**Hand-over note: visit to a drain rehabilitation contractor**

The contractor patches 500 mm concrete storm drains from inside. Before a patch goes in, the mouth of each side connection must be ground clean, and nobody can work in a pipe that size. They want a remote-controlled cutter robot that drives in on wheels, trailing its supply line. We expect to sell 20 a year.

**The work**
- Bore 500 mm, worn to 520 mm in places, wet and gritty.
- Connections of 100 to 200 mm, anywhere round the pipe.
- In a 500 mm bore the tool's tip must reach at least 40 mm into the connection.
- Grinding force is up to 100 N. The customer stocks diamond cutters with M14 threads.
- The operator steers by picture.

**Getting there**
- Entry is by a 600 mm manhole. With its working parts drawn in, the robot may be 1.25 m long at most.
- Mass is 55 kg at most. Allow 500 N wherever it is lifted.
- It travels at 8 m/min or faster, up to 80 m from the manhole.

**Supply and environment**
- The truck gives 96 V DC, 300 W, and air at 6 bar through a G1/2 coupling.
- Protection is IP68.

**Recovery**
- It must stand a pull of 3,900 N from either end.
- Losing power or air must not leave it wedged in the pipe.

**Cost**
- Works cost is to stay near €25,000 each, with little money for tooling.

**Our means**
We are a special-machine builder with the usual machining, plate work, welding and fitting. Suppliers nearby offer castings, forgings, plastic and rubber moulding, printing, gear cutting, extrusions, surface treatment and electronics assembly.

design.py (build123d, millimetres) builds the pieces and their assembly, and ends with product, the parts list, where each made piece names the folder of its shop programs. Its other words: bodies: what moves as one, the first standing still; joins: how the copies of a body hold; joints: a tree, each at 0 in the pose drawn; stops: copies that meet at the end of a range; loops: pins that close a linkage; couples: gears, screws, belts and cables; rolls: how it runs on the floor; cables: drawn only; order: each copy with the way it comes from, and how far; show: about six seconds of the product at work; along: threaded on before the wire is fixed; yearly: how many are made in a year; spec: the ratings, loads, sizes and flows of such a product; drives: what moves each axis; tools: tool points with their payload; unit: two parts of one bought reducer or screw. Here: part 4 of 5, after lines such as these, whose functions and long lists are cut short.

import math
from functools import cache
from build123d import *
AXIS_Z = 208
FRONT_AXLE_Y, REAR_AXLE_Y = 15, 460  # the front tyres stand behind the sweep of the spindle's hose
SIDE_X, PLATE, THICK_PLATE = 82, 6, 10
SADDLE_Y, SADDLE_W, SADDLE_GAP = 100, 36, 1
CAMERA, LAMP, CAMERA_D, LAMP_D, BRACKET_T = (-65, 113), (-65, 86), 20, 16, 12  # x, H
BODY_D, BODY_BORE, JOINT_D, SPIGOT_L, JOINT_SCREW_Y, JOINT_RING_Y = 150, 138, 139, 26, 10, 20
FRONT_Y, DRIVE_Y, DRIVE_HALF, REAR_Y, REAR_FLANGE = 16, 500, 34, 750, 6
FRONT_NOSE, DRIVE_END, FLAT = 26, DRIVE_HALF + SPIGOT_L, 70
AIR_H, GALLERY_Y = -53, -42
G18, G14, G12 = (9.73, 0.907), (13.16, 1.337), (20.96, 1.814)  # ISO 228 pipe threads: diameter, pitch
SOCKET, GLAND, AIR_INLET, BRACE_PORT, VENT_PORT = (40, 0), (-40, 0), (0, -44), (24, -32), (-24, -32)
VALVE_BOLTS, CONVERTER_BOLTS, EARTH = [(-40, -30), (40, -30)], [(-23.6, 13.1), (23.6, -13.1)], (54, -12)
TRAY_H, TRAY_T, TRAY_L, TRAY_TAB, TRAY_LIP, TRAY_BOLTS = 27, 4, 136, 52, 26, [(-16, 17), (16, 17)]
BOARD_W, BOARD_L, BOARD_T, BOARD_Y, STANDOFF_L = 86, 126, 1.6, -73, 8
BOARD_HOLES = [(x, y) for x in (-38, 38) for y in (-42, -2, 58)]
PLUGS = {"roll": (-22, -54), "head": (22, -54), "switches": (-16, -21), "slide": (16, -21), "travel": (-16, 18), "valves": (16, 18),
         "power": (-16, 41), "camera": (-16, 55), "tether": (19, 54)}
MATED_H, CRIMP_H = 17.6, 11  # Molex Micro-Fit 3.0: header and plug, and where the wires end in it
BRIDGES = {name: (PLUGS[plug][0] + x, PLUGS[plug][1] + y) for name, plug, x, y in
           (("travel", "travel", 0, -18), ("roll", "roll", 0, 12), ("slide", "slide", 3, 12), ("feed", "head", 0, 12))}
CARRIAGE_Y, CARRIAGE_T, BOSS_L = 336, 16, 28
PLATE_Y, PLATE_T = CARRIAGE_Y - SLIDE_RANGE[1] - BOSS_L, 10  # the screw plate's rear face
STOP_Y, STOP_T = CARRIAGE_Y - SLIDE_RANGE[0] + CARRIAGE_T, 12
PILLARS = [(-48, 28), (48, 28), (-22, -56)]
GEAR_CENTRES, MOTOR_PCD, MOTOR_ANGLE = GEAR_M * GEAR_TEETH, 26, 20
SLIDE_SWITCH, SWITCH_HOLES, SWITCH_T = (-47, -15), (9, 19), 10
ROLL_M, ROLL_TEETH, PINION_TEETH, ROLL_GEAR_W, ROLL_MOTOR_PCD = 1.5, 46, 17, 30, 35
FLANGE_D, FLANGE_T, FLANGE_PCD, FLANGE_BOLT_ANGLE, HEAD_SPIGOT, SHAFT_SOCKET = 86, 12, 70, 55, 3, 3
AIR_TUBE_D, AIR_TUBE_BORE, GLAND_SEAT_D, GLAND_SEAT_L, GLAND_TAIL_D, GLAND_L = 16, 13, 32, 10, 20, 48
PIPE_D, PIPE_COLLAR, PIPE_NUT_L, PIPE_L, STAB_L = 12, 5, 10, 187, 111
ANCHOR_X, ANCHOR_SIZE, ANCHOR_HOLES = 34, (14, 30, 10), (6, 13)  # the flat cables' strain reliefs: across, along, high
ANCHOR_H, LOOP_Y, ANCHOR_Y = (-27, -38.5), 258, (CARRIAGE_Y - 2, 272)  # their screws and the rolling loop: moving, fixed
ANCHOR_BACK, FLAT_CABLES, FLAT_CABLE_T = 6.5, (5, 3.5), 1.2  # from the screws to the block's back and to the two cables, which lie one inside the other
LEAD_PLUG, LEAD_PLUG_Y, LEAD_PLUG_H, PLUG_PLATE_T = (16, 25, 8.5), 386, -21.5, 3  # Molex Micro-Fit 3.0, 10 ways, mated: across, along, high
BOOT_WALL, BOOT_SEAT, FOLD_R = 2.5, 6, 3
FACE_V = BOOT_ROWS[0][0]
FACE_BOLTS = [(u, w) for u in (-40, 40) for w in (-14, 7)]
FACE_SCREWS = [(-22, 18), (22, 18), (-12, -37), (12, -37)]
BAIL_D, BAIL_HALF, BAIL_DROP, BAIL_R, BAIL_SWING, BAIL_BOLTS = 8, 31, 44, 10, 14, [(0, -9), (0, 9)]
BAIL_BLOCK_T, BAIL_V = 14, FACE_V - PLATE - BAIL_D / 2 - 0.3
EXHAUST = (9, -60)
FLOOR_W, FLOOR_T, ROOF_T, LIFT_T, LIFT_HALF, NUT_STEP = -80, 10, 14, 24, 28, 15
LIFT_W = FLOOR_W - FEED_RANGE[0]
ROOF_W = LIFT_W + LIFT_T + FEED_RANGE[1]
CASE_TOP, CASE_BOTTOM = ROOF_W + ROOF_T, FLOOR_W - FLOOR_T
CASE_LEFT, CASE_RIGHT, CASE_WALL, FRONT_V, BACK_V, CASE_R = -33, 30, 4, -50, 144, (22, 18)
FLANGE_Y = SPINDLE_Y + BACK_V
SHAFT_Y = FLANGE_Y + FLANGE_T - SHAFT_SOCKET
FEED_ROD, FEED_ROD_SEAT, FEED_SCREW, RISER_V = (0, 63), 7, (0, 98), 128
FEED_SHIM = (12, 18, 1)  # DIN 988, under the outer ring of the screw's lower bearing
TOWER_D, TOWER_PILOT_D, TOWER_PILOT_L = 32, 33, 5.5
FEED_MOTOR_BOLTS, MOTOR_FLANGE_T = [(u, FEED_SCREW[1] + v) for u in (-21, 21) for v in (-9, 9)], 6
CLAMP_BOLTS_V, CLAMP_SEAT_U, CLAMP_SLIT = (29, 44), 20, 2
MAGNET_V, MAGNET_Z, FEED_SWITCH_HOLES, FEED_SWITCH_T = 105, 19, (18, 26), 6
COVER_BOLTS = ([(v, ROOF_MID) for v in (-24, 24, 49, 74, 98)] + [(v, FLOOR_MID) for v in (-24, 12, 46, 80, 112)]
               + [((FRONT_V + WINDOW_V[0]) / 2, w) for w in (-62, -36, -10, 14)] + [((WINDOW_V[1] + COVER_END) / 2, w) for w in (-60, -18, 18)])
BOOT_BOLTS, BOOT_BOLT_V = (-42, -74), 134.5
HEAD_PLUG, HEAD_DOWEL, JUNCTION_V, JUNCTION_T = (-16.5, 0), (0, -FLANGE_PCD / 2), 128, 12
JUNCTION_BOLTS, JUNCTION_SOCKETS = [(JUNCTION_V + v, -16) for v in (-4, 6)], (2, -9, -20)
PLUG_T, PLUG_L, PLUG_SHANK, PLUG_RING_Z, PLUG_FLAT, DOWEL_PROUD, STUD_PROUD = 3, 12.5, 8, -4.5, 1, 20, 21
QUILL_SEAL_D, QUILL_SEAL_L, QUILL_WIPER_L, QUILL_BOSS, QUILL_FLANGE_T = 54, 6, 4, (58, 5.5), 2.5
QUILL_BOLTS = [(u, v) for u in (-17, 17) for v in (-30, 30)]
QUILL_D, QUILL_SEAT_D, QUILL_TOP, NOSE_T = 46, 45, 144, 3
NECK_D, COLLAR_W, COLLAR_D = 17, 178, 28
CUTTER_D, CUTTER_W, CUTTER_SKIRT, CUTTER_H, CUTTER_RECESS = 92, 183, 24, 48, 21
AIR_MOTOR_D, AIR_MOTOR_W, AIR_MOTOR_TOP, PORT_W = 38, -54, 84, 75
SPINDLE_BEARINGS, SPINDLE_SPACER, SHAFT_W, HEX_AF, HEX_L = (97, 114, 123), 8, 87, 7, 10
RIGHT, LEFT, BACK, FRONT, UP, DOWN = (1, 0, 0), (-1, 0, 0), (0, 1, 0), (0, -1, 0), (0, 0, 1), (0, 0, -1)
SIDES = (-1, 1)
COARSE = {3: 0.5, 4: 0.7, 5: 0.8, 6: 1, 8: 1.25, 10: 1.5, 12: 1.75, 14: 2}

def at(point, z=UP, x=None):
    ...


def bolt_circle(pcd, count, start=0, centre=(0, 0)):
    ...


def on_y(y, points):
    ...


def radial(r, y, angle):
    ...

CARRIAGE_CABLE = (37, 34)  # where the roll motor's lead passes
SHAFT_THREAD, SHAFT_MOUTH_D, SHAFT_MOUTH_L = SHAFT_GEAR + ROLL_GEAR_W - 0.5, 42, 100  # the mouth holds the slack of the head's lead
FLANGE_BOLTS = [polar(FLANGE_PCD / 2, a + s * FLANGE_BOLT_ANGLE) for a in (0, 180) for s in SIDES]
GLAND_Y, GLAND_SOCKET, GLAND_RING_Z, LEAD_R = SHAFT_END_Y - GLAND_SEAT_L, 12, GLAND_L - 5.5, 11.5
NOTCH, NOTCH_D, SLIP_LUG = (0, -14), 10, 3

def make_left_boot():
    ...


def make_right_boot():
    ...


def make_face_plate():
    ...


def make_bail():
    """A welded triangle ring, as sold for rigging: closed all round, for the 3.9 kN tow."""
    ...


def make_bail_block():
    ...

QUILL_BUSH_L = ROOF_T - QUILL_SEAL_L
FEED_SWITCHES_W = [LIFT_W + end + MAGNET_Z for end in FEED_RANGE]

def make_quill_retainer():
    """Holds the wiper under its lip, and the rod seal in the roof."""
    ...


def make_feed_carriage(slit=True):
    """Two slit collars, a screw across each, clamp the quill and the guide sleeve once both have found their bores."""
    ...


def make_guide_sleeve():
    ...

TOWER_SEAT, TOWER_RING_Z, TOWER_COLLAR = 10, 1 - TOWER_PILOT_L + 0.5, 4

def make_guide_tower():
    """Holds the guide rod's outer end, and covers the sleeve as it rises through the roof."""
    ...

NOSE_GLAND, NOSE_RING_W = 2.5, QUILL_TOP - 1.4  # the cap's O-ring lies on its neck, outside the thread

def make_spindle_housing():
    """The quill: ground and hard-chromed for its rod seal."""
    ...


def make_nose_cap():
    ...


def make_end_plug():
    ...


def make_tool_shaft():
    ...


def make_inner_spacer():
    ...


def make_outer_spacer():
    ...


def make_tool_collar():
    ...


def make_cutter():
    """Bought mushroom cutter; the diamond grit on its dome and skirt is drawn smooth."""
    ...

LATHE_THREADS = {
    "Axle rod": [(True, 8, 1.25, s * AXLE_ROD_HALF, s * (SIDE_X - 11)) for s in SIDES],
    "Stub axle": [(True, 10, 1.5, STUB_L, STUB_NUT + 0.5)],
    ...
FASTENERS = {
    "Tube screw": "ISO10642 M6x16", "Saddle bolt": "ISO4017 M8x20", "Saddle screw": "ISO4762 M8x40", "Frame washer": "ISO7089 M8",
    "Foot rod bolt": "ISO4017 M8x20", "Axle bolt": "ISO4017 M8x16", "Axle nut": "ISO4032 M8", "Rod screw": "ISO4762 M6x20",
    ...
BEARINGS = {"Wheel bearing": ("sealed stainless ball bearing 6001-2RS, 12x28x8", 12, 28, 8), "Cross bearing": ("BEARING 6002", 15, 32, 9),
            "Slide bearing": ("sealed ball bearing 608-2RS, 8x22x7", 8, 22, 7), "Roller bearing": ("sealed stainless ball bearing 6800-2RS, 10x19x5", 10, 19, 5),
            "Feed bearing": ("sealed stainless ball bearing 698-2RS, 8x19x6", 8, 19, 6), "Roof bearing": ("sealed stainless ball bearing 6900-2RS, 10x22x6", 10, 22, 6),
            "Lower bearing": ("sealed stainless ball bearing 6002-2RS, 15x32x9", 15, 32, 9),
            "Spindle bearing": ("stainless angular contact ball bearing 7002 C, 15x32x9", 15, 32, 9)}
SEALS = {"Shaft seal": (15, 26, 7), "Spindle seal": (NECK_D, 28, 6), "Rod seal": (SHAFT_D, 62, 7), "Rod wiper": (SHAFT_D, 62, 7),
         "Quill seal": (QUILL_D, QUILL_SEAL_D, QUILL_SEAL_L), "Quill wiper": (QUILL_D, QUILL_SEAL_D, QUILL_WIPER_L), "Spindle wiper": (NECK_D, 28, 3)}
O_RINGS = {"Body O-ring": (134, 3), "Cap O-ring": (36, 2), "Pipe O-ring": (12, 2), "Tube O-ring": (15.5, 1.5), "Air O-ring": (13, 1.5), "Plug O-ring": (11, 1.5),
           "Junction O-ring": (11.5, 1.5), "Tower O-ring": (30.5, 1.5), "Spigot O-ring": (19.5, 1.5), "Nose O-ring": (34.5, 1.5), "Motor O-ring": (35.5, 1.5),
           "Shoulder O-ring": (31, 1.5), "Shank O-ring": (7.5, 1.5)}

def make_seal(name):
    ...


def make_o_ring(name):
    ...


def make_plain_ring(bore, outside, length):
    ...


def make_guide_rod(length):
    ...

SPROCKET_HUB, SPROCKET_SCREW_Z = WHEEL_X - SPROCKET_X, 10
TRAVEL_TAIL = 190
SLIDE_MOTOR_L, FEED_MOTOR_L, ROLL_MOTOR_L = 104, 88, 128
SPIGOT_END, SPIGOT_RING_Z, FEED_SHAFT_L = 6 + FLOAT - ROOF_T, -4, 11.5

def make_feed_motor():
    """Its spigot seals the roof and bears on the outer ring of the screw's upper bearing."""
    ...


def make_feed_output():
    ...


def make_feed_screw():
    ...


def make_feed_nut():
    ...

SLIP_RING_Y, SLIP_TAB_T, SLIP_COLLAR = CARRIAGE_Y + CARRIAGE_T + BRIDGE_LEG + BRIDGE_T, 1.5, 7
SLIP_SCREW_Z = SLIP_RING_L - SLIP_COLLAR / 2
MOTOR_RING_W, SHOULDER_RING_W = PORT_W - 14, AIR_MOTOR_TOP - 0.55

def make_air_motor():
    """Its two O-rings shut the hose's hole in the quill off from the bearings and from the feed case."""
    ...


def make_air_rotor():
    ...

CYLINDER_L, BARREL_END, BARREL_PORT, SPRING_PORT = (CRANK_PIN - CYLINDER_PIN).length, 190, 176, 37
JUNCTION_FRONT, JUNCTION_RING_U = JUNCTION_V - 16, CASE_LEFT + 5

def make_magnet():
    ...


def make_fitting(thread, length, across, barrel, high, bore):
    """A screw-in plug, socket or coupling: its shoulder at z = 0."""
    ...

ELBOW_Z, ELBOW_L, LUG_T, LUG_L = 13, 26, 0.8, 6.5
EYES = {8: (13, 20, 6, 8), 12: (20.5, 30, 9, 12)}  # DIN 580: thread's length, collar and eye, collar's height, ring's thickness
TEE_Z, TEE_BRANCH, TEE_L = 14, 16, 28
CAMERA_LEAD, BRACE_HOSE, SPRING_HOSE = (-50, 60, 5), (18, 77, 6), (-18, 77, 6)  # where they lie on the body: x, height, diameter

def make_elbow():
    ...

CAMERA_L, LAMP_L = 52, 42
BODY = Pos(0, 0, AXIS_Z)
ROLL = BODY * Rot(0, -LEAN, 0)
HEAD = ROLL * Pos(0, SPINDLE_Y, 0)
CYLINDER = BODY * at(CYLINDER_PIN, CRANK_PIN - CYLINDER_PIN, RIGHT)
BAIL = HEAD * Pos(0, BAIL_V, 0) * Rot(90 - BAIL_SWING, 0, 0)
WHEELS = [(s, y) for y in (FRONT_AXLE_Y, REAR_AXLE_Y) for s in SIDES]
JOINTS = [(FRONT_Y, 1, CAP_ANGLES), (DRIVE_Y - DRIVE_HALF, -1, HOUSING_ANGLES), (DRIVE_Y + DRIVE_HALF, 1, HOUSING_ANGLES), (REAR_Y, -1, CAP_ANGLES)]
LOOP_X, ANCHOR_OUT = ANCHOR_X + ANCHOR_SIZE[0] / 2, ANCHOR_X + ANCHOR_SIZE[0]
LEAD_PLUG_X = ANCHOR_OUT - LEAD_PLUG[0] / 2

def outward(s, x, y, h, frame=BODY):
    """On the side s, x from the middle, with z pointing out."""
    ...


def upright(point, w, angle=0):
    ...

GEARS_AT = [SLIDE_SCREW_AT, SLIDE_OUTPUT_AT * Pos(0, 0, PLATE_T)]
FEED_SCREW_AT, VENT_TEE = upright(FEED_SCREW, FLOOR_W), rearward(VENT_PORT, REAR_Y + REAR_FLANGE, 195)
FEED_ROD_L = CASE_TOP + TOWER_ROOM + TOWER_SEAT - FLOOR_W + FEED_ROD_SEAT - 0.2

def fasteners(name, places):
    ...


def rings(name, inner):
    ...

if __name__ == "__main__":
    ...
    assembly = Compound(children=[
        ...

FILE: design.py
        HEAD * Pos(0, 0, ROOF_W + QUILL_BUSH_L) * make_seal("Quill seal"),  # Quill seal-1
        HEAD * Pos(0, 0, CASE_TOP) * make_seal("Quill wiper"),  # Quill wiper-1
        HEAD * Pos(0, 0, CASE_TOP) * make_quill_retainer(),  # Quill retainer-1
        *fasteners("Quill screw", [upright(p, CASE_TOP + QUILL_FLANGE_T - 0.04) for p in QUILL_BOLTS]),  # Quill screw
        upright(FEED_ROD, FLOOR_W - FEED_ROD_SEAT) * make_guide_rod(FEED_ROD_L),  # Feed rod-1
        upright(FEED_ROD, CASE_TOP) * make_guide_tower(),  # Guide tower-1
        upright(FEED_ROD, CASE_TOP + TOWER_RING_Z) * make_o_ring("Tower O-ring"),  # Tower O-ring-1
        upright(FEED_SCREW, CASE_TOP) * make_feed_motor(),  # Feed motor-1
        upright(FEED_SCREW, CASE_TOP) * make_feed_output(),  # Feed output-1
        upright(FEED_SCREW, CASE_TOP + SPIGOT_RING_Z) * make_o_ring("Spigot O-ring"),  # Spigot O-ring-1
        *fasteners("Feed motor screw", [upright(p, CASE_TOP + MOTOR_FLANGE_T) for p in FEED_MOTOR_BOLTS]),  # Feed motor screw
        FEED_SCREW_AT * make_feed_screw(),  # Feed screw-1
        upright(FEED_SCREW, LIFT_W + NUT_STEP) * make_feed_nut(),  # Feed nut-1
        FEED_SCREW_AT * Pos(0, 0, -6 - FEED_SHIM[2]) * make_plain_ring(*FEED_SHIM),  # Feed shim-1
        *rings("Feed bearing", True),  # Feed bearing inner
        *rings("Feed bearing", False),  # Feed bearing outer
        *rings("Roof bearing", True),  # Roof bearing inner
        *rings("Roof bearing", False),  # Roof bearing outer
        HEAD * Pos(0, 0, LIFT_W) * make_feed_carriage(),  # Feed carriage-1
        upright(FEED_ROD, LIFT_W) * make_guide_sleeve(),  # Guide sleeve-1
        HEAD * at((-LIFT_HALF, MAGNET_V, LIFT_W + MAGNET_Z), RIGHT) * make_magnet(),  # Magnet-1
        *fasteners("Clamp screw", [outward(1, CLAMP_SEAT_U, v, LIFT_W + LIFT_T / 2, HEAD) for v in CLAMP_BOLTS_V]),  # Clamp screw
        HEAD * make_left_boot(),  # Left boot-1
        HEAD * make_right_boot(),  # Right boot-1
        *fasteners("Boot screw", [outward(s, u + BOOT_SEAT, BOOT_BOLT_V, w, HEAD) for s, u in zip(SIDES, (-CASE_LEFT, CASE_RIGHT)) for w in BOOT_BOLTS]),  # Boot screw
        HEAD * at((0, FACE_V, 0), FRONT, RIGHT) * make_face_plate(),  # Face plate-1
        *fasteners("Face bolt", [HEAD * at(p, FRONT) for p in on_y(FACE_V - PLATE, FACE_BOLTS)]),  # Face bolt
        *fasteners("Face screw", [HEAD * at(p, FRONT) for p in on_y(FACE_V - PLATE, FACE_SCREWS)]),  # Face screw
        BAIL * make_bail(),  # Bail-1
        HEAD * at((0, FACE_V - PLATE, 0), FRONT, RIGHT) * make_bail_block(),  # Bail block-1
        *fasteners("Bail screw", [HEAD * at(p, FRONT) for p in on_y(FACE_V - PLATE - BAIL_BLOCK_T, BAIL_BOLTS)]),  # Bail screw
        HEAD * at((EXHAUST[0], FACE_V - 0.5, EXHAUST[1]), FRONT) * make_fitting(8, 14, 12, 11, 13, 0),  # Silencer-1

        HEAD * make_spindle_housing(),  # Spindle housing-1
        HEAD * make_air_motor(),  # Air motor-1
        HEAD * make_air_rotor(),  # Air rotor-1
        HEAD * Pos(0, 0, MOTOR_RING_W) * make_o_ring("Motor O-ring"),  # Motor O-ring-1
        HEAD * Pos(0, 0, SHOULDER_RING_W) * make_o_ring("Shoulder O-ring"),  # Shoulder O-ring-1
        HEAD * make_end_plug(),  # End plug-1
        HEAD * at((0, QUILL_D / 2, PORT_W), BACK, UP) * make_elbow(),  # Hose elbow-1
        HEAD * make_tool_shaft(),  # Tool shaft-1
        *rings("Lower bearing", True),  # Lower bearing inner
        *rings("Lower bearing", False),  # Lower bearing outer
        *rings("Spindle bearing", True),  # Spindle bearing inner
        *rings("Spindle bearing", False),  # Spindle bearing outer
        HEAD * Pos(0, 0, SPINDLE_BEARINGS[1] - SPINDLE_SPACER) * make_inner_spacer(),  # Inner spacer-1
        HEAD * Pos(0, 0, SPINDLE_BEARINGS[1] - SPINDLE_SPACER) * make_outer_spacer(),  # Outer spacer-1
        *fasteners("Spindle nut", [HEAD * at((0, 0, SPINDLE_BEARINGS[0]), DOWN)]),  # Spindle nut
        HEAD * make_nose_cap(),  # Nose cap-1
        HEAD * Pos(0, 0, NOSE_RING_W) * make_o_ring("Nose O-ring"),  # Nose O-ring-1
        HEAD * Pos(0, 0, QUILL_TOP + NOSE_T - 10) * make_seal("Spindle seal"),  # Spindle seal-1
        HEAD * Pos(0, 0, QUILL_TOP) * make_seal("Spindle wiper"),  # Spindle wiper-1
        HEAD * Pos(0, 0, COLLAR_W) * make_tool_collar(),  # Tool collar-1
        HEAD * Pos(0, 0, CUTTER_W) * make_cutter(),  # Cutter-1
    ])


# ======== The product

def n(piece, *numbers):
    """Copies by their numbers."""
    return [f"{piece}-{k}" for k in numbers]


def each(piece, count):
    return n(piece, *range(1, count + 1))


def one(*pieces):
    return [f"{piece}-1" for piece in pieces]


def both(bearing, k):
    return n(f"{bearing} inner", k) + n(f"{bearing} outer", k)


def point(frame, *p):
    return list((frame * Pos(*p)).position)


def way(frame, *d):
    return list(((frame * Pos(*d)).position - frame.position).normalized())


def put(names, side=None, travel=30):
    return {"put": names, "from": list(side), "travel": travel} if side else {"put": names}


def group(name, side, travel, *inner):
    return [{"group": name, "steps": [s for item in inner for s in (item if isinstance(item, list) else [item])]}, put(["@" + name], side, travel)]


def thread(male, d, pitch, start, end):
    return {"male": male, "d": d, "pitch": pitch, "from": list(start), "to": list(end)}


def axial(male, d, pitch, z0, z1):
    return thread(male, d, pitch, (0, 0, z0), (0, 0, z1))


def run(body, frame, d, *corners):
    """Stations of a cable that lies straight between the corners and rounds each to 3.3 diameters."""
    p = [Vector(c) for c in corners]
    headings = [(b - a).normalized() for a, b in zip(p, p[1:])]
    stations = [(p[0], headings[0])]
    for corner, a, b in zip(p[1:], headings, headings[1:]):
        back = 3.3 * d * math.tan(math.radians(a.get_angle(b)) / 2)
        stations += [(corner - a * back, a), (corner + b * back, b)]
    stations.append((p[-1], headings[-1]))
    stations = [s for s, following in zip(stations, stations[1:] + [None]) if not following or (following[0] - s[0]).length > 1]
    return [[body, point(frame, *q), way(frame, *heading)] for q, heading in stations]


def rolling_loop(out):
    """Stations of a flat cable, out from the anchors' screws, from the carriage's anchor round its bend to the trough's."""
    top, bottom, (moving, fixed) = ANCHOR_H[0] + out, ANCHOR_H[1] - out, ANCHOR_Y
    return [[body, point(BODY, LOOP_X, y, h), list(heading)] for body, y, h, heading in (
        ("slide", moving, top, FRONT), ("frame", LOOP_Y, top, FRONT), ("frame", LOOP_Y - (top - bottom) / 2, (top + bottom) / 2, DOWN),
        ("frame", LOOP_Y, bottom, BACK), ("frame", fixed, bottom, BACK))]


def lead_slack():
    """Stations of the head's lead from its plug through a bight round the air tube, which lets the plug come 45 out of the flange."""
    r, bend, start = -HEAD_PLUG[0], 19, SHAFT_Y + 3
    quarter = math.degrees(bend / r)
    stations = [(0, FLANGE_Y - HEAD_SPIGOT + PLUG_SHANK, 0), (0, start, 0), *[(turn * quarter, start + k * bend, sense) for k, (turn, sense) in enumerate(((1, 1), (2, 0), (1, -1), (0, 0)), 1)]]
    return [["swivel", point(ROLL, *radial(r, y, 180 + angle)), way(ROLL, *(radial(sense, 0, 270 + angle) if sense else BACK))] for angle, y, sense in stations]


def plug(name, height=MATED_H):
    x, y = PLUGS[name]
    return x, REAR_Y - SPIGOT_L + BOARD_Y + y, TRAY_H + STANDOFF_L + BOARD_T + height


def over_the_edge(name, start, out=51):
    """Corners of a lead that climbs the tube's wall from the height start to its plug on the board."""
    x, y, h = plug(name)
    s = math.copysign(1, x)
    return [(s * out, y, start), (s * out, y, 36), (s * 35, y, h + 1), (x, y, h)]


def cable(d, finish, *runs):
    return {"d": d, "finish": finish, "through": [station for stations in runs for station in stations]}


def made(material, finish, *names):
    return {name: {"folder": name.lower().replace(" ", "_"), "material": material, "finish": finish} for name in names}


def bought(name, grams, finish="stainless steel", **more):
    return {"bought": name, "grams": grams, "finish": finish, **more}


def unit(name, fixed, moving, grams, finish, threads=((), ())):
    return {piece: bought(name, g, f, **({"threads": list(t)} if t else {})) for piece, g, f, t in zip((fixed, moving), grams, (finish, "steel"), threads)}


def face_threads(pcd, m):
    return [thread(False, m, COARSE[m], (*p, 0), (*p, -11)) for p in bolt_circle(pcd, 4, 45)]


def hinge(name, on, frame, p, axis, **more):
    return {"name": name, "type": "hinge", "on": on, "moves": name, "at": point(frame, *p), "axis": way(frame, *axis), **more}


def slide(name, on, frame, p, axis, travel):
    return {**hinge(name, on, frame, p, axis, range=travel), "type": "slide"}


OUT, IN, ACROSS, BACK_ACROSS = (way(HEAD, *d) for d in (UP, DOWN, RIGHT, LEFT))
WHEEL_NAMES = ["front left wheel", "front right wheel", "rear left wheel", "rear right wheel"]
CAP_INSIDE, CAP_OUTSIDE = REAR_Y - SPIGOT_L, REAR_Y + REAR_FLANGE
BLACK, GREY, BLUE = "black rubber", "grey plastic", "#3a6ea8 plastic"
APEX = BAIL_R / math.sin(math.atan2(BAIL_HALF, BAIL_DROP)) - BAIL_R - BAIL_DROP
EYE = Vector(point(BAIL, 0, APEX, 0))
HOSE_V, HOSE_W = QUILL_D / 2 + ELBOW_Z, 124
HOSE_R, SOCKET_U, SOCKET_V = (RISER_V - HOSE_V) / 2, CASE_LEFT - JUNCTION_T / 2, JUNCTION_FRONT - 5
SWITCH_U, ANCHOR_END = CASE_LEFT - FEED_SWITCH_T / 2, [y + ANCHOR_SIZE[1] for y in ANCHOR_Y]
LEAD_PLUGS_H, LEAD_PLUG_END, SLEEVE_H = [LEAD_PLUG_H - s * LEAD_PLUG[2] / 2 for s in SIDES], LEAD_PLUG_Y + LEAD_PLUG[1], -41

pieces = {
    **made("stainless steel 304", "stainless steel", "Side member", "Handle post", "Brace link", "Roller arm", "Arm packer", "Face plate",
           "Bail block", "Axle rod", "Air tube", "Feed pipe", "Stab pipe", "Stop sleeve", "Roll shaft", "Roll flange", "Seal retainer", "Guide sleeve"),
    **made("stainless steel 303", "stainless steel", "Foot rod", "Middle rod", "Handle rod", "Top rod", "Stub axle", "Bearing spacer", "Arm spacer",
           "Crank beam", "Pivot pin", "Roller pin", "Roller seat", "Foot pin", "Cross shaft", "Pillar", "Guide tower", "Spindle housing", "Nose cap", "End plug",
           "Inner spacer", "Outer spacer", "Tool collar", "Screw gear"),
    **made("aluminium 6061-T6", "aluminium", "Left saddle", "Right saddle", "Wheel hub", "Camera bracket", "Roller bracket", "Cylinder foot", "Front tube", "Rear tube",
           "Front cap", "Drive housing", "Rear cap", "Bearing cap", "Screw plate", "Rod stop", "Slide carriage", "Head front", "Feed case",
           "Feed carriage", "Pinion bridge", "Roller core", "Quill retainer"),
    **made("phosphor bronze", "bronze", "Front bush", "Guide bush", "Roll bush", "Pinion bush", "Quill bush", "Air gland", "Pipe nut"),
    **made("alloy steel 42CrMo4", "blackened steel", "Roll gear", "Roll pinion"),
    **made("stainless steel 420", "stainless steel", "Tool shaft"), **made("PA12", "grey plastic", "Chain guard", "Guard lid", "Cable trough"),
    **made("aluminium 5052-H32", "aluminium", "Tray", "Case cover", "Plug plate"), **made("rubber NBR", BLACK, "Case gasket"),
    **made("rubber NBR", "#dedaa6 plastic", "Tyre"), **made("rubber NBR", "#e8664e plastic", "Roller"), **made("acetal (POM)", "white plastic", "Pivot bush"),
    **made("PA12", "#e3cd94 paint", "Left boot", "Right boot"), **made("FR4", "green plastic", "Control board"),
    **{name: {"bought": size, "finish": "blackened steel" if name == "Face bolt" else "stainless steel", "material": "stainless steel 304"} for name, size in FASTENERS.items()},
    **{f"{name} {ring}": {"bought": kind, "material": "stainless steel 420" if "stainless" in kind else "bearing steel 100Cr6", "finish": "steel"}
       for name, (kind, *_) in BEARINGS.items() for ring in ("inner", "outer")},
    **{name: {"bought": f"ORING {bore}x{cord}", "material": "rubber NBR"} for name, (bore, cord) in O_RINGS.items()},
    **{name: {"bought": f"{'wiper' if 'wiper' in name else 'lip seal'} {a}x{b}x{c} NBR", "material": "rubber NBR", "finish": BLACK} for name, (a, b, c) in SEALS.items()},
    "Rod seal": {"bought": "rod seal 50x62x7 NBR, double-acting, for stroke and slow turning, 10 bar", "material": "rubber NBR", "finish": BLACK},
    "Quill seal": {"bought": "rod seal 46x54x6 NBR, double-acting, 10 bar", "material": "rubber NBR", "finish": BLACK},
    **unit("geared DC motor 24 V 100 W 87:1, right-angle, 18 mm hollow output, with brake and encoder", "Travel motor", "Travel output", (2100, 150), "black paint"),
    **unit("geared DC motor 24 V 60 W 10:1, 32 mm, with encoder", "Slide motor", "Slide output", (450, 13), "black paint", (face_threads(MOTOR_PCD, 3), ())),
    **unit("geared DC motor 24 V 20 W 15:1, 32 mm, flanged, sealed to IP68, with encoder", "Feed motor", "Feed output", (350, 5), "stainless steel"),
    **unit("geared DC motor 24 V 50 W 370:1, 42 mm, 30 N m, long keyed shaft, with brake and encoder", "Roll motor", "Roll output", (900, 65), "black paint",
           (face_threads(ROLL_MOTOR_PCD, 4), ())),
    **unit("geared air vane motor 6 bar 900 W at 4300 rpm, with centrifugal governor for 4800 rpm free, 38 mm, with rear exhaust", "Air motor", "Air rotor", (800, 13), "steel",
           ([thread(False, *G14, (0, AIR_MOTOR_D / 2, PORT_W), (0, AIR_MOTOR_D / 2 - 10, PORT_W))], ())),
    **unit("air cylinder 50 x 75, 6 bar, single-acting, spring extended, sealed, with scraper, rod eye, flow-control elbow and piped spring chamber",
           "Cylinder barrel", "Cylinder rod", (930, 430), "aluminium"),
    **unit("lead screw Tr16x4, stainless, with machined ends and bronze flange nut", "Slide nut", "Slide screw", (110, 360), "bronze"),
    **unit("lead screw Tr12x3, stainless, with machined ends and screw-in bronze nut M18x1", "Feed nut", "Feed screw", (25, 80), "bronze", ([axial(True, 18, 1, 0, 2 - NUT_STEP)], ())),
    **unit("through-bore slip ring 20 x 42, 12 ways of 2 A, with a 550 mm flying lead on the rotor and a short one on the stator", "Slip ring stator", "Slip ring rotor",
           (60, 50), "black paint", ((), [thread(False, 3, 0.5, (15, 0, SLIP_SCREW_Z), (GLAND_TAIL_D / 2, 0, SLIP_SCREW_Z))])),
    "Slide rod": bought("precision shaft 16 h6 x 444, hardened, chromed stainless", 695, "chrome"),
    "Feed rod": bought("precision shaft 16 h6 x 208, hardened, chromed stainless", 325, "chrome"),
    "Chain": bought("roller chain ISO 606 05B-1, stainless, 56 links", 90),
    "Drive sprocket": bought("sprocket 05B-1, 16 teeth, stainless, bore 15 with keyway", 75, threads=[thread(False, 5, 0.8, (-15, 0, SPROCKET_SCREW_Z), (-7.5, 0, SPROCKET_SCREW_Z))]),
    "Wheel sprocket": bought("sprocket 05B-1, 24 teeth, stainless, supplied with its hub turned and drilled", 115),
    "Motor key": bought("parallel key DIN 6885 A 6x6x40", 11), "Sprocket key": bought("parallel key DIN 6885 A 5x5x14", 3), "Roll key": bought("parallel key DIN 6885 A 12x8x28", 19),
    "Roll nut": bought("lock nut KM8, M40x1.5, self-locking", 85, "steel", threads=[axial(False, 40, 1.5, 0, 9)]),
    "Cutter": bought("diamond mushroom cutter 92 x 48, M14, grit brazed on steel, for 10000 rpm", 1320, "nickel"),
    "Feed shim": bought("shim ring DIN 988 12x18x1, stainless", 1, material="stainless steel 304"),
    "Roller spring": bought("wave spring 10.3x12.7 with shim ends, stainless, free length 6.5, solid 2, 20 N at 4", 1, material="stainless spring steel 301"),
    "Earth lug": bought("ring terminal M4, tinned copper", 1, "tin", material="copper"),
    **{name: bought("cable tie 4.8 x 530, nylon", 4, "black plastic", material="PA6", flexible=True) for name in ("Front tie", "Rear tie")},
    "Standoff": {"bought": f"STANDOFF M3x{STANDOFF_L}"}, "Cable gland": {"bought": "GLAND M12"}, "Magnet": {"bought": "MAGNET 6x3"},
    "Thermal pad": bought("thermal gap pad 22x14x4.5, soft silicone, 6 W/mK, self-adhesive", 4, GREY, material="silicone"),
    "Cable anchor": bought("strain relief block, moulded on two stacked flat trailing cables 12.7 x 1.2, each of 10 cores of 0.25 mm2 for 3 A", 6, "black plastic"),
    "Lead plug": bought("in-line plug and socket Molex Micro-Fit 3.0, 10 ways of 5 A, keyed and latched", 5, "black plastic"),
    "Plug tie": bought("cable tie 3.6 x 100, nylon", 1, "black plastic", material="PA6", flexible=True),
    "Valve block": bought("solenoid valve block 24 V 2 x 4 W, 10 bar: 2/2 G1/2 for the spindle, 3/2 G1/8 for the brace, normally closed, with port seals", 450, "black paint"),
    "Converter": bought("DC/DC converter 96 V to 24 V 400 W, isolated, current-limited, quarter brick, base-cooled, with 6.3 A input fuse", 90, "black plastic"),
    "Junction": bought("potted junction box with tilt sensor 5 V for 360 degrees, three keyed M8 sockets and a keyed 10-pin blind-mate socket, IP68", 30, "black plastic"),
    "Head plug": bought("blind-mate plug with two-hole flange, keyed, 10 removable crimp pins of 2.5 A, sealed", 14),
    "Feed switch": bought("magnetic proximity switch 24 V, NPN open collector, 10 mm, IP68, 34x10x6", 6, "black plastic"),
    "Limit switch": bought("inductive proximity switch 24 V, NPN open collector, 2 mm on all metals, IP68, 26x10x10", 8, "#d8a018 plastic"),
    "Camera": bought("inspection camera 24 V 2 W, IP68, 20 mm", 70), "Lamp": bought("LED lamp 24 V 3 W, IP68, 16 mm", 35, "#bfe3a8 plastic"),
    "Bail": bought("welded triangle ring 8 x 35, stainless, breaking load 15 kN", 50, material="stainless steel 316"),
    "Towing eye": bought("eye bolt DIN 580 M12, stainless", 180, threads=[axial(True, 12, 1.75, 0, -EYES[12][0])]),
    "Lifting eye": bought("eye bolt DIN 580 M8, stainless", 60, threads=[axial(True, 8, 1.25, 0, -EYES[8][0])]),
    "Tether socket": bought("power inlet socket M20 for the tether's plug, 12 pins (3 of 10 A, earth first; 9 of 3 A), 250 V, IP68", 95, threads=[axial(True, 20, 1.5, 0, -12)]),
    "Air coupling": bought("quick air coupling plug G1/2, stainless", 75, threads=[axial(True, *G12, 0, -12)]),
    "Hose fitting": bought("push-in fitting G1/4 for 12 mm hose", 22, "nickel", threads=[axial(True, *G14, 0, -9)]),
    "Hose elbow": bought("swivel push-in elbow 1/4 for 12 mm hose, with sealant-coated thread", 40, "nickel", threads=[axial(True, *G14, 0, -12)]),
    "Brace fitting": bought("push-in fitting G1/8 for 6 mm hose", 10, "nickel", threads=[axial(True, *G18, 0, -7)]),
    "Vent tee": bought("swivel run tee G1/8 with G1/8 branch and push-in end for 6 mm hose", 22, "nickel",
                       threads=[axial(True, *G18, 0, -7), thread(False, *G18, (TEE_BRANCH, 0, TEE_Z), (TEE_BRANCH - 8, 0, TEE_Z))]),
    "Vent valve": bought("non-return exhaust valve G1/8", 12, "brass", threads=[axial(True, *G18, 0, -7)]),
    "Relief valve": bought("pressure relief valve G1/4, opens at 0.3 bar, 400 l/min, stainless, IP68", 45, threads=[axial(True, *G14, 0, -9)]),
    "Test valve": bought("fill and bleed valve G1/8 with cap, for the leak test, stainless", 15, threads=[axial(True, *G18, 0, -7)]),
    "Exhaust valve": bought("screw-in non-return valve G1/2, flush, opens at 0.1 bar, stainless", 15, threads=[axial(True, *G12, 0, FLOOR_T - 1)]),
    "Silencer": bought("sintered bronze silencer with 8 mm plug-in stem", 12, "copper")}
for name, threads in LATHE_THREADS.items():
    pieces[name]["threads"] = [axial(*t) for t in threads]
for name, threads in {"Stub axle": [axial(False, 8, 1.25, 0, 13)], "Cutter": [axial(False, 14, 2, CUTTER_RECESS, CUTTER_H)],
                      "Front cap": [thread(False, 6, 1, (x, SPIGOT_L, z), (x, SPIGOT_L - 12, z)) for x, z in PILLARS],
                      "Drive housing": [thread(False, 20, 1, (0, s * DRIVE_END, h), (0, s * (DRIVE_END - PIPE_NUT_L - 2), h)) for s, h in ((-1, 0), (1, AIR_H))],
                      "Feed case": [thread(False, TOWER_D, 1, (*FEED_ROD, CASE_TOP - TOWER_PILOT_L), (*FEED_ROD, ROOF_W))]}.items():
    pieces[name].setdefault("threads", []).extend(threads)

bodies = {
    "frame": one("Drive housing"),
    **{name: n("Wheel hub", k) + n("Tyre", k) + n("Wheel bearing outer", 2 * k - 1, 2 * k)
       + (n("Wheel sprocket", k - 2) + n("Sprocket screw", *range(4 * k - 11, 4 * k - 7)) if k > 2 else []) for k, name in enumerate(WHEEL_NAMES, 1)},
    "travel": one("Cross shaft", "Travel output", "Motor key") + [c for p in ("Sprocket key", "Cross bearing inner", "Drive sprocket", "Sprocket set screw") for c in each(p, 2)],
    "brace": one("Top rod", "Crank beam") + each("Shelf bolt", 4) + [c for p in (
        "Pivot bush", "Brace link", "Arm packer", "Arm spacer", "Roller arm", "Arm screw", "Arm nut", "Top screw", "Crank screw", "Link screw", "Roller bracket", "Roller pin",
        "Roller seat", "Roller spring", "Roller nut") for c in each(p, 2)] + each("Roller bearing inner", 4),
    "left roller": n("Roller", 1) + n("Roller core", 1) + n("Roller bearing outer", 1, 2), "right roller": n("Roller", 2) + n("Roller core", 2) + n("Roller bearing outer", 3, 4),
    "cylinder": one("Cylinder barrel"), "piston": one("Cylinder rod"),
    "slide screw": one("Slide screw", "Screw gear", "Gear set screw") + each("Slide bearing inner", 2),
    "slide output": one("Slide output") + n("Screw gear", 2) + n("Gear set screw", 2),
    "slide": one("Slide carriage", "Slide nut", "Roll motor", "Pinion bridge", "Pinion bush", "Slip ring stator", "Cable anchor", "Plug plate", "Plug tie") + each("Slide nut screw", 2)
    + each("Guide bush", 4) + each("Lead plug", 2) + each("Roll bush", 2) + each("Roll motor screw", 4) + each("Bridge screw", 2) + each("Anchor screw", 2),
    "roll output": one("Roll output", "Roll pinion"),

    "swivel": one("Roll shaft", "Roll key", "Roll gear", "Roll nut", "Roll flange", "Head dowel", "Head plug", "Air tube", "Tube O-ring", "Air gland", "Pipe O-ring", "Slip ring rotor",
                  "Ring set screw", "Feed case", "Case gasket", "Case cover", "Air O-ring", "Plug O-ring", "Junction", "Junction O-ring", "Hose fitting", "Exhaust valve",
                  "Head front", "Quill bush", "Quill seal", "Quill wiper", "Feed rod", "Guide tower", "Tower O-ring", "Feed motor", "Spigot O-ring", "Feed shim", "Feed bearing outer", "Roof bearing outer",
                  "Quill retainer", "Shank O-ring", "Left boot", "Right boot", "Face plate", "Bail block", "Silencer")
    + [c for p in ("Junction screw", "Plug screw", "Feed switch", "Bail screw") for c in each(p, 2)] + each("Cover screw", len(COVER_BOLTS))
    + [c for p in ("Flange stud", "Flange nut", "Quill screw", "Feed motor screw", "Feed switch screw", "Front screw", "Boot screw", "Face bolt", "Face screw") for c in each(p, 4)],
    "bail": one("Bail"),
    "feed screw": one("Feed screw", "Feed output", "Feed bearing inner", "Roof bearing inner"),
    "feed": one("Feed carriage", "Feed nut", "Guide sleeve", "Magnet", "Spindle housing", "Air motor", "Motor O-ring", "Shoulder O-ring", "End plug", "Hose elbow",
                "Lower bearing outer", "Outer spacer", "Nose cap", "Nose O-ring", "Spindle seal", "Spindle wiper")
    + each("Clamp screw", 2) + each("Spindle bearing outer", 2) + n("Guide bush", 5, 6),
    "spindle": one("Tool shaft", "Air rotor", "Lower bearing inner", "Inner spacer", "Spindle nut", "Tool collar", "Cutter") + each("Spindle bearing inner", 2)}

# Bearings, seals and standoffs are drawn at their nominal sizes, without their makers' own allowance for the press
pressed = [
    *[(f"Wheel bearing outer-{k}", f"Wheel hub-{(k + 1) // 2}") for k in range(1, 9)],
    *[(f"{a}-{k}", f"{b}-{(k + 1) // 2}") for a, b in (("Shaft seal", "Bearing cap"), ("Roller bearing outer", "Roller core")) for k in range(1, 5)],
    *[(f"{a}-{k}", f"{b}-{k}") for a, b in (("Pivot bush", "Brace link"), ("Cross bearing outer", "Bearing cap")) for k in (1, 2)],
    *[(c, "Front cap-1") for c in one("Front bush", "Rod seal", "Rod wiper")], *[(c, "Tray-1") for c in each("Standoff", len(BOARD_HOLES))],
    ("Slide bearing outer-1", "Screw plate-1"), ("Pinion bush-1", "Pinion bridge-1"), ("Slide bearing inner-2", "Slide screw-1"), ("Roof bearing inner-1", "Feed screw-1"),
    *[(c, "Slide carriage-1") for c in each("Guide bush", 4) + each("Roll bush", 2)], *[(c, "Guide sleeve-1") for c in n("Guide bush", 5, 6)],
    ("Air gland-1", "Roll shaft-1"), ("Head dowel-1", "Roll flange-1"),
    *[(c, "Feed case-1") for c in one("Quill bush", "Quill seal", "Feed bearing outer")], ("Quill wiper-1", "Quill retainer-1"),
    ("Spindle seal-1", "Nose cap-1"), ("Spindle wiper-1", "Nose cap-1")]


def switch_steps(k, side):
    return [put(n("Limit switch", k), side), put(n("Switch screw", 2 * k - 1, 2 * k), side)]


def gear_steps(k, side):
    return [put(n("Screw gear", k), side), put(n("Gear set screw", k), way(GEARS_AT[k - 1], *RIGHT), 10)]


def tube_screws(joint):
    first = sum(len(angles) for *_, angles in JOINTS[:joint]) + 1
    return [put(n("Tube screw", k), radial(1, 0, a), 20) for k, a in enumerate(JOINTS[joint][2], first)]


def roller_steps(k):
    return group(f"roller {k}", UP, 50, put(n("Roller core", k)), put(n("Roller", k), UP), put(n("Roller pin", k), DOWN),
                 put(both("Roller bearing", 2 * k), DOWN, 50), put(both("Roller bearing", 2 * k - 1), DOWN, 50))


def pipe_steps(k, pipe, side):
    behind = [-v for v in side]
    return group(pipe.lower(), side, 30, put(n("Pipe nut", k)), put(n("Pipe O-ring", k + 2), side), put(one(pipe), behind, 200))


def wheel_steps(k):
    s, y = WHEELS[k - 1]
    out, into, driven = (s, 0, 0), (-s, 0, 0), y == REAR_AXLE_Y
    sprocket = [put(n("Wheel sprocket", k - 2), into), put(n("Sprocket screw", *range(4 * k - 11, 4 * k - 7)), into)] if driven else []
    # The chain is closed on the bench round both sprockets, and the three go onto axle and cross shaft together
    chain = [put(n("Drive sprocket", k - 2), into), {"put": n("Chain", k - 2), "in_place": "wound"}] if driven else []
    return [*group(WHEEL_NAMES[k - 1], out, 70, put(n("Wheel hub", k)), put(n("Tyre", k), out, 50), put(both("Wheel bearing", 2 * k - 1), into),
                   put(n("Bearing spacer", k), out), put(both("Wheel bearing", 2 * k), out), *sprocket, *chain), put(n("Wheel nut", k), out)]


def side_steps(k):
    out, into = (SIDES[k - 1], 0, 0), (-SIDES[k - 1], 0, 0)
    return [*group(f"side {k}", out, 60, put(n("Side member", k)), put(n("Pivot pin", k), out), put(n("Pivot thin nut", k), into),
                   put(n("Stub axle", k + 2), out), put(n("Frame washer", k + 4), into), put(n("Axle bolt", k), into)),
            put(n("Bearing cap screw", *range(4 * k - 3, 4 * k + 1)), out, 40), put(n("Frame washer", 2 * k - 1, 2 * k), out), put(n("Saddle bolt", 2 * k - 1, 2 * k), out)]


def link_steps(k):
    out, into = (SIDES[k - 1], 0, 0), (-SIDES[k - 1], 0, 0)
    return [*group(f"link {k}", out, 40, put(n("Brace link", k)), put(n("Pivot bush", k), into), put(n("Arm packer", k) + n("Arm spacer", k), out), put(n("Roller arm", k), out),
                   put(n("Arm screw", k), out, 40), put(n("Arm nut", k), into), put(n("Roller bracket", k), out), put(n("Shelf bolt", 2 * k - 1, 2 * k), into, 40)),
            put(n("Pivot washer", k), out), put(n("Pivot nut", k), out), put(n("Crank screw", k) + n("Link screw", k), out)]


# Screws without a lock nut go in with thread locker; pipe threads, pipe nuts and the gallery plug go in with anaerobic sealant
order = [
    put(one("Roll shaft")), put(one("Roll flange"), FRONT), put(one("Tube O-ring"), FRONT), put(one("Head dowel"), FRONT),
    *group("air tube", BACK, 460, put(one("Air tube")), put(one("Air gland"), BACK), put(n("Pipe O-ring", 1), BACK)),
    *group("front cap", BACK, 460, put(one("Front cap")), put(one("Front bush"), BACK, 40), put(one("Rod seal"), FRONT), put(one("Rod wiper"), FRONT),
           put(one("Seal retainer"), FRONT), put(each("Retainer screw", 4), FRONT), put(n("Body O-ring", 1), BACK), put(each("Pillar", 3) + each("Slide rod", 2), BACK)),
    *group("screw plate", BACK, 440, put(one("Screw plate")), put(both("Slide bearing", 1), BACK), put(one("Slide motor", "Slide output"), FRONT),
           put(each("Motor screw", 4), BACK), gear_steps(2, BACK), switch_steps(1, BACK), put(one("Cable trough"), BACK), put(each("Trough screw", 2), BACK, 20),
           put(n("Cable anchor", 2), UP, 12), put(each("Anchor tapping screw", 2), RIGHT)),
    put(each("Pillar screw", 3), BACK),
    *group("slide carriage", BACK, 320, put(one("Slide carriage")), put(n("Guide bush", 1, 2) + n("Roll bush", 1), FRONT), put(n("Guide bush", 3, 4) + n("Roll bush", 2), BACK),
           put(one("Roll motor", "Roll output"), FRONT, 50), put(each("Roll motor screw", 4), BACK), put(one("Roll pinion"), BACK, 50),
           put(n("Cable anchor", 1), RIGHT), put(one("Plug plate"), RIGHT), put(each("Anchor screw", 2), RIGHT),
           put(one("Slide screw", "Slide nut"), BACK, 220), put(each("Slide nut screw", 2), BACK), gear_steps(1, FRONT), put(both("Slide bearing", 2), BACK)),
    put(one("Roll key"), OUT, 6), put(one("Roll gear"), BACK, 130), put(one("Roll nut"), BACK, 110),
    *group("pinion bridge", BACK, 60, put(one("Pinion bridge")), put(one("Pinion bush"), BACK)),
    # A cord, laid in with the air tube, draws the slip ring's own lead through the shaft; its pins go into the head's plug in front of the flange
    put(one("Slip ring stator", "Slip ring rotor"), BACK, 60), put(each("Bridge screw", 2), BACK, 60), put(one("Ring set screw"), OUT, 10),
    *group("head plug", FRONT, 30, put(one("Head plug")), put(one("Shank O-ring"), BACK)), put(each("Plug screw", 2), FRONT),
    *group("head", FRONT, 30, put(one("Feed case")), put(one("Quill bush"), OUT), put(one("Quill seal", "Hose fitting"), OUT), put(one("Exhaust valve"), IN),
           group("quill retainer", OUT, 30, put(one("Quill retainer")), put(one("Quill wiper"), IN)), put(each("Quill screw", 4), OUT),
           put(one("Feed shim"), OUT, 130), put(both("Feed bearing", 1), OUT, 130), group("feed carriage", ACROSS, 70, put(one("Feed carriage")), put(one("Magnet"), BACK_ACROSS)),
           group("feed screw", OUT, 130, put(one("Feed screw", "Feed nut")), put(both("Roof bearing", 1), OUT)),
           group("feed motor", OUT, 30, put(one("Feed motor", "Feed output")), put(one("Spigot O-ring"), IN)), put(each("Feed motor screw", 4), OUT),
           group("guide sleeve", OUT, 130, put(one("Guide sleeve")), put(n("Guide bush", 5), IN), put(n("Guide bush", 6), OUT)), put(one("Feed rod"), OUT, 220),
           group("guide tower", OUT, 110, put(one("Guide tower")), put(one("Tower O-ring"), IN)),
           group("spindle", OUT, 200, put(one("Spindle housing")),
                 group("tool shaft", OUT, 70, put(one("Tool shaft")), put(both("Spindle bearing", 2), IN, 50), put(both("Spindle bearing", 1), IN, 50),
                       put(one("Inner spacer", "Outer spacer"), IN), put(both("Lower bearing", 1), IN), put(one("Spindle nut"), IN)),
                 group("nose cap", OUT, 100, put(one("Nose cap")), put(one("Nose O-ring"), IN), put(one("Spindle seal"), OUT), put(one("Spindle wiper"), OUT)),
                 group("air motor", IN, 170, put(one("Air motor", "Air rotor")), put(one("Motor O-ring", "Shoulder O-ring"), OUT, 50)),
                 put(one("End plug"), IN), put(one("Hose elbow"), BACK)),
           put(each("Clamp screw", 2), ACROSS, 60), put(one("Case gasket"), ACROSS), put(one("Case cover"), ACROSS), put(each("Cover screw", len(COVER_BOLTS)), ACROSS),
           group("junction", BACK_ACROSS, 30, put(one("Junction")), put(one("Junction O-ring"), ACROSS)), put(each("Feed switch", 2), BACK_ACROSS),
           put(each("Junction screw", 2) + each("Feed switch screw", 4), BACK_ACROSS), put(one("Head front"), FRONT), put(each("Front screw", 4), FRONT),
           put(one("Air O-ring", "Plug O-ring") + each("Flange stud", 4), BACK)),
    *[{"put": n("Flange nut", k), "path": [[0, 10, 0], list(40 * Vector(way(ROLL, u, 0, w)))]} for k, (u, w) in enumerate(FLANGE_BOLTS, 1)],
    put(one("Left boot"), BACK_ACROSS, 80), put(n("Boot screw", 1, 2), BACK_ACROSS, 50), put(one("Right boot"), ACROSS, 80), put(n("Boot screw", 3, 4), ACROSS, 50),
    put(one("Face plate"), FRONT), put(each("Face bolt", 4) + each("Face screw", 4) + one("Silencer"), FRONT),
    put(one("Bail"), FRONT), put(one("Bail block"), FRONT), put(each("Bail screw", 2), FRONT, 40),
    put(n("Lead plug", 1), BACK, 60), put(n("Lead plug", 2), BACK, 60), {"put": one("Plug tie"), "in_place": "tied"},
    *group("rod stop", BACK, 140, put(one("Rod stop")), switch_steps(2, FRONT)), put(one("Stop set screw"), UP, 12), put(one("Stop sleeve"), BACK, 120),
    put(one("Front tube"), BACK, 470), *tube_screws(0),
    *group("drive housing", BACK, 220, put(one("Drive housing")), put(one("Gallery plug"), DOWN), pipe_steps(1, "Feed pipe", FRONT), pipe_steps(2, "Stab pipe", BACK),
           put(n("Body O-ring", 2), FRONT), put(n("Body O-ring", 3), BACK), put(one("Travel motor", "Travel output"), BACK, 100), put(each("Travel screw", 4), BACK),
           group("cross shaft", RIGHT, 200, put(one("Cross shaft")), put(one("Motor key"), UP)), put(one("Cylinder foot"), UP), put(each("Foot screw", 4), UP)),
    *tube_screws(1), put(one("Rear tube"), BACK, 180), *tube_screws(2),
    *group("rear cap", BACK, 180, put(one("Rear cap")), put(n("Body O-ring", 4), FRONT), put(one("Valve block", "Converter", "Earth lug"), FRONT), put(n("Pipe O-ring", 2), FRONT),
           put(each("Valve screw", 2) + each("Converter screw", 2) + one("Earth screw"), FRONT), group("tray", FRONT, 20, put(one("Tray")), put(each("Standoff", len(BOARD_HOLES)), DOWN)),
           put(each("Tray screw", 2), FRONT, 15), put(each("Thermal pad", 4), UP), put(one("Control board"), UP), put(each("Board screw", len(BOARD_HOLES)), UP),
           put(one("Tether socket", "Air coupling", "Brace fitting", "Vent tee", "Relief valve", "Test valve", "Cable gland"), BACK),
           put(one("Vent valve"), way(VENT_TEE, *RIGHT)), put(one("Towing eye"), BACK)),
    *tube_screws(3),
    *[step for k, s in enumerate(SIDES, 1) for step in group(
        f"bearing cap {k}", (s, 0, 0), 70, put(n("Bearing cap", k)), put(both("Cross bearing", k), (-s, 0, 0)), put(n("Shaft seal", 2 * k - 1), (s, 0, 0)),
        put(n("Shaft seal", 2 * k), (s, 0, 0)), put(n("Cap O-ring", k), (-s, 0, 0)))],
    put(one("Left saddle"), LEFT, 90), put(one("Right saddle"), RIGHT, 90), put(each("Saddle screw", 2), RIGHT, 70), put(one("Lifting eye"), UP, 20),
    *group("camera", FRONT, 20, put(one("Camera bracket")), put(one("Camera", "Lamp"), FRONT, 60), put(each("Camera set screw", 2), LEFT, 12)), put(each("Bracket screw", 2), FRONT, 25),
    *side_steps(1), *group("axle rod", RIGHT, 30, put(one("Axle rod")), put(n("Axle nut", 1), LEFT), put(n("Axle nut", 2), RIGHT)),
    put(one("Foot rod", "Middle rod"), RIGHT), put(n("Foot rod bolt", 1) + n("Rod screw", 1) + n("Stub axle", 1), LEFT),
    *side_steps(2), put(n("Foot rod bolt", 2) + n("Rod screw", 2) + n("Stub axle", 2), RIGHT),
    put(each("Sprocket key", 2), UP, 10),
    *[put(names, (s, 0, 0), 70) for k, s in enumerate(SIDES, 1) for names in (n("Chain guard", k), n("Guard screw", 2 * k - 1, 2 * k))],
    *[step for k in range(1, 5) for step in wheel_steps(k)], put(each("Sprocket set screw", 2), DOWN, 12),
    *[put(names, (s, 0, 0), 40) for k, s in enumerate(SIDES, 1) for names in (n("Guard lid", k), n("Lid screw", 2 * k - 1, 2 * k))],
    *group("cylinder", UP, 60, put(one("Cylinder barrel", "Cylinder rod")), put(one("Crank beam"), RIGHT, 130)), put(one("Foot pin"), LEFT, 70),
    put(one("Foot pin washer"), RIGHT), put(one("Foot pin nut"), RIGHT),
    *link_steps(1), *link_steps(2), put(one("Top rod"), UP), put(n("Top screw", 1), LEFT, 40), put(n("Top screw", 2), RIGHT, 40),
    put(each("Roller seat", 2), UP), put(each("Roller spring", 2), UP), *roller_steps(1), *roller_steps(2), put(each("Roller nut", 2), DOWN),
    *[put(names, (s, 0, 0)) for k, s in enumerate(SIDES, 1) for names in (n("Handle post", k), n("Post screw", 2 * k - 1, 2 * k))],
    put(one("Handle rod"), UP), put(n("Handle screw", 1), LEFT), put(n("Handle screw", 2), RIGHT),
    {"put": one("Front tie") + each("Rear tie", 2), "in_place": "tied"}, put(one("Tool collar"), OUT, 50), put(one("Cutter"), OUT, 50)]

# Supply rails
#   96 V 4.6 A   surface unit with its breaker and earth-leakage trip, tether, socket, to the converter; the tether's earth has its own screw
#   24 V 16.7 A  converter to plug J1; with every drive at its limit the loads take 15 A
#   24 V drives  relay K1, whose coil runs through the tether's latching stop button; K3 keeps it out after a stop until the operator resets, and tells the controller
#                behind K1, quick fuses that the converter can blow: bridges F1 8 A, F7 3 A, F8 4 A, F9 2 A; brakes and valves F10 to F13, 0.5 A each
#   24 V logic   1 A fuse F2, ahead of K1: 5 V and 3.3 V regulators; leads that leave the board have resettable fuses: F3 camera and lamp, F4 switches, F5 stop line, F6 head
#   24 V rescue  two tether cores from the surface's battery, limited to 1.5 A there: relay K2 puts the feed motor on them and draws the cutter in with the robot dead
#   air 6 bar    tether hose, coupling, valve block; spindle 1,000 l/min, brace; a leak into the body shows on the board's pressure sensor and leaves by the relief valve
# The socket's 12 pins: 96 V and its return, earth, CAN high and low, video and its screen, signal ground, the stop line's two and the rescue's two
# Loads with their current limits, their outputs and their cables; loops under the tray let the rear cap come out with the board plugged in
#   travel motor 6.5 A, brake, encoder             bridge U4, switch Q1   J6, 6 mm cable
#   roll motor 2.7 A, brake, encoder               bridge U5, switch Q2   J3, the first flat cable, plugged to the motor's 6 mm cable behind the carriage
#   slide motor 3.2 A, encoder                     bridge U6              J5, 5 mm cable; end switches on J8
#   feed motor 1.5 A, encoder, switches, tilt      bridge U7              J4, the second flat cable, the slip ring, 4 mm lead through the roll shaft to the head's plug
#   spindle valve, brace valve                     switches Q3, Q4        J7, 4 mm lead
#   camera and lamp                                switch Q5              J9, 5 mm cable; video, CAN, the stop line and the rescue leave on J2
cables = [
    cable(6, BLACK, run("slide", BODY, 6, (19, CARRIAGE_Y - ROLL_MOTOR_L + 6, 40.5), *[(CARRIAGE_CABLE[0], y, CARRIAGE_CABLE[1]) for y in (CARRIAGE_Y - ROLL_MOTOR_L + 16, 432)],
                        (LEAD_PLUG_X, 432, LEAD_PLUGS_H[0]), (LEAD_PLUG_X, LEAD_PLUG_END, LEAD_PLUGS_H[0]))),
    *[cable(FLAT_CABLE_T, GREY, [["slide", point(BODY, *p), list(BACK)] for p in ((LOOP_X, ANCHOR_END[0], ANCHOR_H[0] + out), (LEAD_PLUG_X, LEAD_PLUG_Y, h))])
      for out, h in zip(FLAT_CABLES, LEAD_PLUGS_H)],
    *[cable(FLAT_CABLE_T, GREY, rolling_loop(out)) for out in FLAT_CABLES],
    # Behind the fixed anchor each flat cable goes on to the board, rolled in a round sleeve
    cable(6, BLACK, run("frame", BODY, 6, (38, ANCHOR_END[1], SLEEVE_H), (38, 400, SLEEVE_H), (34, 430, SLEEVE_H), (34, 590, SLEEVE_H), (-33, 590, -35), (-33, 632, -18),
                        (-33, 686, 16), (-45, 686, -26), *over_the_edge("roll", -26, 49))),
    cable(4, BLACK, lead_slack(), run("swivel", ROLL, 4, (-LEAD_R, SHAFT_Y + SHAFT_MOUTH_L - 2, 0), (-LEAD_R, GLAND_Y, 0), (-LEAD_R - 1, SLIP_RING_Y - SLIP_LUG, 0))),
    cable(4, BLACK, run("slide", BODY, 4, (4, 418, -20.5), (14, 425, LEAD_PLUGS_H[1]), (LEAD_PLUG_X, 425, LEAD_PLUGS_H[1]), (LEAD_PLUG_X, LEAD_PLUG_END, LEAD_PLUGS_H[1]))),
    cable(5, BLACK, run("frame", BODY, 5, (45, ANCHOR_END[1], SLEEVE_H), (45, 400, SLEEVE_H), (43, 430, SLEEVE_H), (43, 575, SLEEVE_H), (34, 625, 15), (34, 682, 20),
                        (34, 682, -14), *over_the_edge("head", -14))),
    cable(3.5, BLACK, run("swivel", HEAD, 3.5, (-26, FEED_SCREW[1], CASE_TOP + 3), (-42, FEED_SCREW[1] - 4, CASE_TOP + 3), (-46, 80, JUNCTION_SOCKETS[1]), (SOCKET_U, SOCKET_V, JUNCTION_SOCKETS[1]))),
    *[cable(2.5, GREY, run("swivel", HEAD, 2.5, (SWITCH_U, MAGNET_V - 4, w), (SWITCH_U, 91, w), (SOCKET_U, 91, socket), (SOCKET_U, SOCKET_V, socket)))
      for w, socket in zip(FEED_SWITCHES_W, JUNCTION_SOCKETS[::-2])],
    cable(5, BLACK, run("frame", BODY, 5, (41, 64, -32), (62, 90, -18), (62, 175, -18), (55, 215, -35), (55, 380, -35), (42, 430, -32), (42, 565, -32), (51, 588, -30), (36, 636, -50),
                        (36, 692, -50), (44, 692, -17), (44, 660, -20), *over_the_edge("slide", -22))),
    cable(2.5, GREY, run("frame", BODY, 2.5, (-47, PLATE_Y + SWITCH_T, -38.5), (-47, 182, -38.5), (-37, 215, -46), (-37, 400, -46), (-40, 425, -38), (-40, 580, -38),
                         (-40, 600, -46), (-40, 696, -46), (-54, 696, -30), *over_the_edge("switches", -30, 54))),
    cable(2.5, GREY, run("frame", BODY, 2.5, (-47, STOP_Y - SWITCH_T, -38.5), (-47, 328, -38.5), (-35, 328, -52), (-35, 395, -52), (-36, 425, -36), (-36, 580, -36),
                         (-35, 600, -45), (-35, 702, -45), (-56.5, 702, -22), *over_the_edge("switches", -24, 56.5))),
    cable(6, BLACK, run("frame", BODY, 6, (0, DRIVE_Y + TRAVEL_TAIL, -12), (-14, 704, -12), (-52, 704, -15), *over_the_edge("travel", 15))),
    cable(4, BLACK, run("frame", BODY, 4, (31, plug("valves")[1], -38), *over_the_edge("valves", -34))),
    cable(4, "red plastic", run("frame", BODY, 4, (SOCKET[0], CAP_OUTSIDE - 12, -3), (SOCKET[0], 696, -3), (12, 696, -3), (12, CAP_INSIDE - 13, -3))),
    cable(4, "red plastic", run("frame", BODY, 4, (-14, CAP_INSIDE - 13, 2), (-14, 696, 2), *over_the_edge("power", 2))),
    cable(2.5, "#9fc430 plastic", run("frame", BODY, 2.5, (SOCKET[0] + 5, CAP_OUTSIDE - 12, -3), (SOCKET[0] + 5, 709, -3), (EARTH[0], 709, EARTH[1] - LUG_L),
                                      (EARTH[0], CAP_INSIDE - 6, EARTH[1] - LUG_L))),  # earth
    cable(4, GREY, run("frame", BODY, 4, (SOCKET[0], CAP_OUTSIDE - 12, 3), (SOCKET[0], plug("tether")[1], 3), *over_the_edge("tether", 22))),
    cable(5, BLACK, run("frame", BODY, 5, (CAMERA[0], SADDLE_Y - BRACKET_T + CAMERA_L, CAMERA[1]), (CAMERA[0], 156, CAMERA[1]), *[(CAMERA_LEAD[0], y, CAMERA_LEAD[1]) for y in (185, 800)],
                        (GLAND[0], 800, 0), (GLAND[0], plug("camera")[1], 0), *over_the_edge("camera", 24))),
    cable(3, BLACK, run("frame", BODY, 3, (LAMP[0], SADDLE_Y - BRACKET_T + LAMP_L, LAMP[1]), (LAMP[0], 152, LAMP[1]), (LAMP[0], 152, 108), (CAMERA[0], 140, 110))),
    # Each lead's sheath ends over its plug, and its wires drop to their contacts; drawn as one bundle
    *[cable(4, GREY, run("frame", BODY, 4, plug(name), plug(name, CRIMP_H))) for name in PLUGS],
    # Air: head to spindle, long enough for the whole feed; rear cap to the cylinder's rod side; its spring chamber to the vent tee
    cable(12, BLACK, run("feed", HEAD, 12, (0, HOSE_V, PORT_W + ELBOW_L), (0, HOSE_V, HOSE_W)),
          [["feed", point(HEAD, 0, HOSE_V + HOSE_R, HOSE_W + HOSE_R), list(BACK)], *[["swivel", point(HEAD, 0, RISER_V, w), IN] for w in (HOSE_W, CASE_TOP + 22)]]),
    cable(6, BLUE, run("cylinder", CYLINDER, 6, (36, 0, BARREL_PORT - 18), (36, 0, 120)),
          run("frame", BODY, 6, (34, 490, 88), (34, 530, 88), *[(BRACE_HOSE[0], y, BRACE_HOSE[1]) for y in (590, 805)],
              (BRACE_PORT[0], 805, BRACE_PORT[1]), (BRACE_PORT[0], CAP_OUTSIDE + 18, BRACE_PORT[1]))),
    cable(6, BLACK, run("cylinder", CYLINDER, 6, (-36, 0, SPRING_PORT - 18), (-36, 0, -5)),
          run("frame", BODY, 6, (-30, 550, 105), *[(SPRING_HOSE[0], y, SPRING_HOSE[1]) for y in (590, 805)],
              (VENT_PORT[0], 805, VENT_PORT[1]), (VENT_PORT[0], CAP_OUTSIDE + TEE_L, VENT_PORT[1]))),
    # Tether and air hose fall from the rear cap and trail along the floor; their plugs are left out
    *[cable(d, finish, run("frame", Pos(x, CAP_OUTSIDE, 0), d, (0, start, AXIS_Z + h), (0, 105, AXIS_Z + h), (-18, 165, d / 2), (-18, 260, d / 2)))
      for d, finish, (x, h), start in ((9, "white plastic", SOCKET, 40), (19, GREY, AIR_INLET, 38))],
    # The tow rope: an eye through the bail, and the fall to the floor
    cable(4, "#d8d4b0 plastic", run("bail", Pos(EYE), 1.2, (-1, -4, -52), (-5, -6, -26), (-2, -7, 5), (2, 7, 5), (4, 4, -26), (1, -3, -52))),
    cable(5, "#c9c59c plastic", run("bail", Pos(EYE), 5, (0, -3.5, -50), (-3, -5, -80)),
          run("frame", Pos(EYE.X, EYE.Y, 0), 5, (-16, -16, 55), (-24, -26, 30), (-24, -50, 2.5), (-22, -150, 2.5)))]

product = {
    "name": "Sewer cutter robot for 500 mm pipe",
    "yearly": 20,
    "pieces": pieces,
    "bodies": bodies,
    "joins": [[a, b, "press"] for a, b in pressed] + [[f"Tyre-{k}", f"Wheel hub-{k}", "overmould"] for k in range(1, 5)]
    + [[f"Roller-{k}", f"Roller core-{k}", "overmould"] for k in (1, 2)]
    + [["Left saddle-1", "Front tube-1", "clamp"], ["Right saddle-1", "Front tube-1", "clamp"], *[["Feed carriage-1", c, "clamp"] for c in one("Spindle housing", "Guide sleeve")],
       ["Roll flange-1", "Roll shaft-1", "weld"], ["Air gland-1", "Air tube-1", "solder"], ["Magnet-1", "Feed carriage-1", "glue"],  # TIG fillet 3 all round; silver solder
       *[[c, "Tray-1", "glue"] for c in each("Thermal pad", len(BRIDGES))],  # by their adhesive backs
       ["Silencer-1", "Right boot-1", "glue"], ["Front tie-1", "Front tube-1", "tie"], *[[c, "Rear tube-1", "tie"] for c in each("Rear tie", 2)],
       *[["Plug tie-1", c, "tie"] for c in one("Plug plate") + each("Lead plug", 2)]],
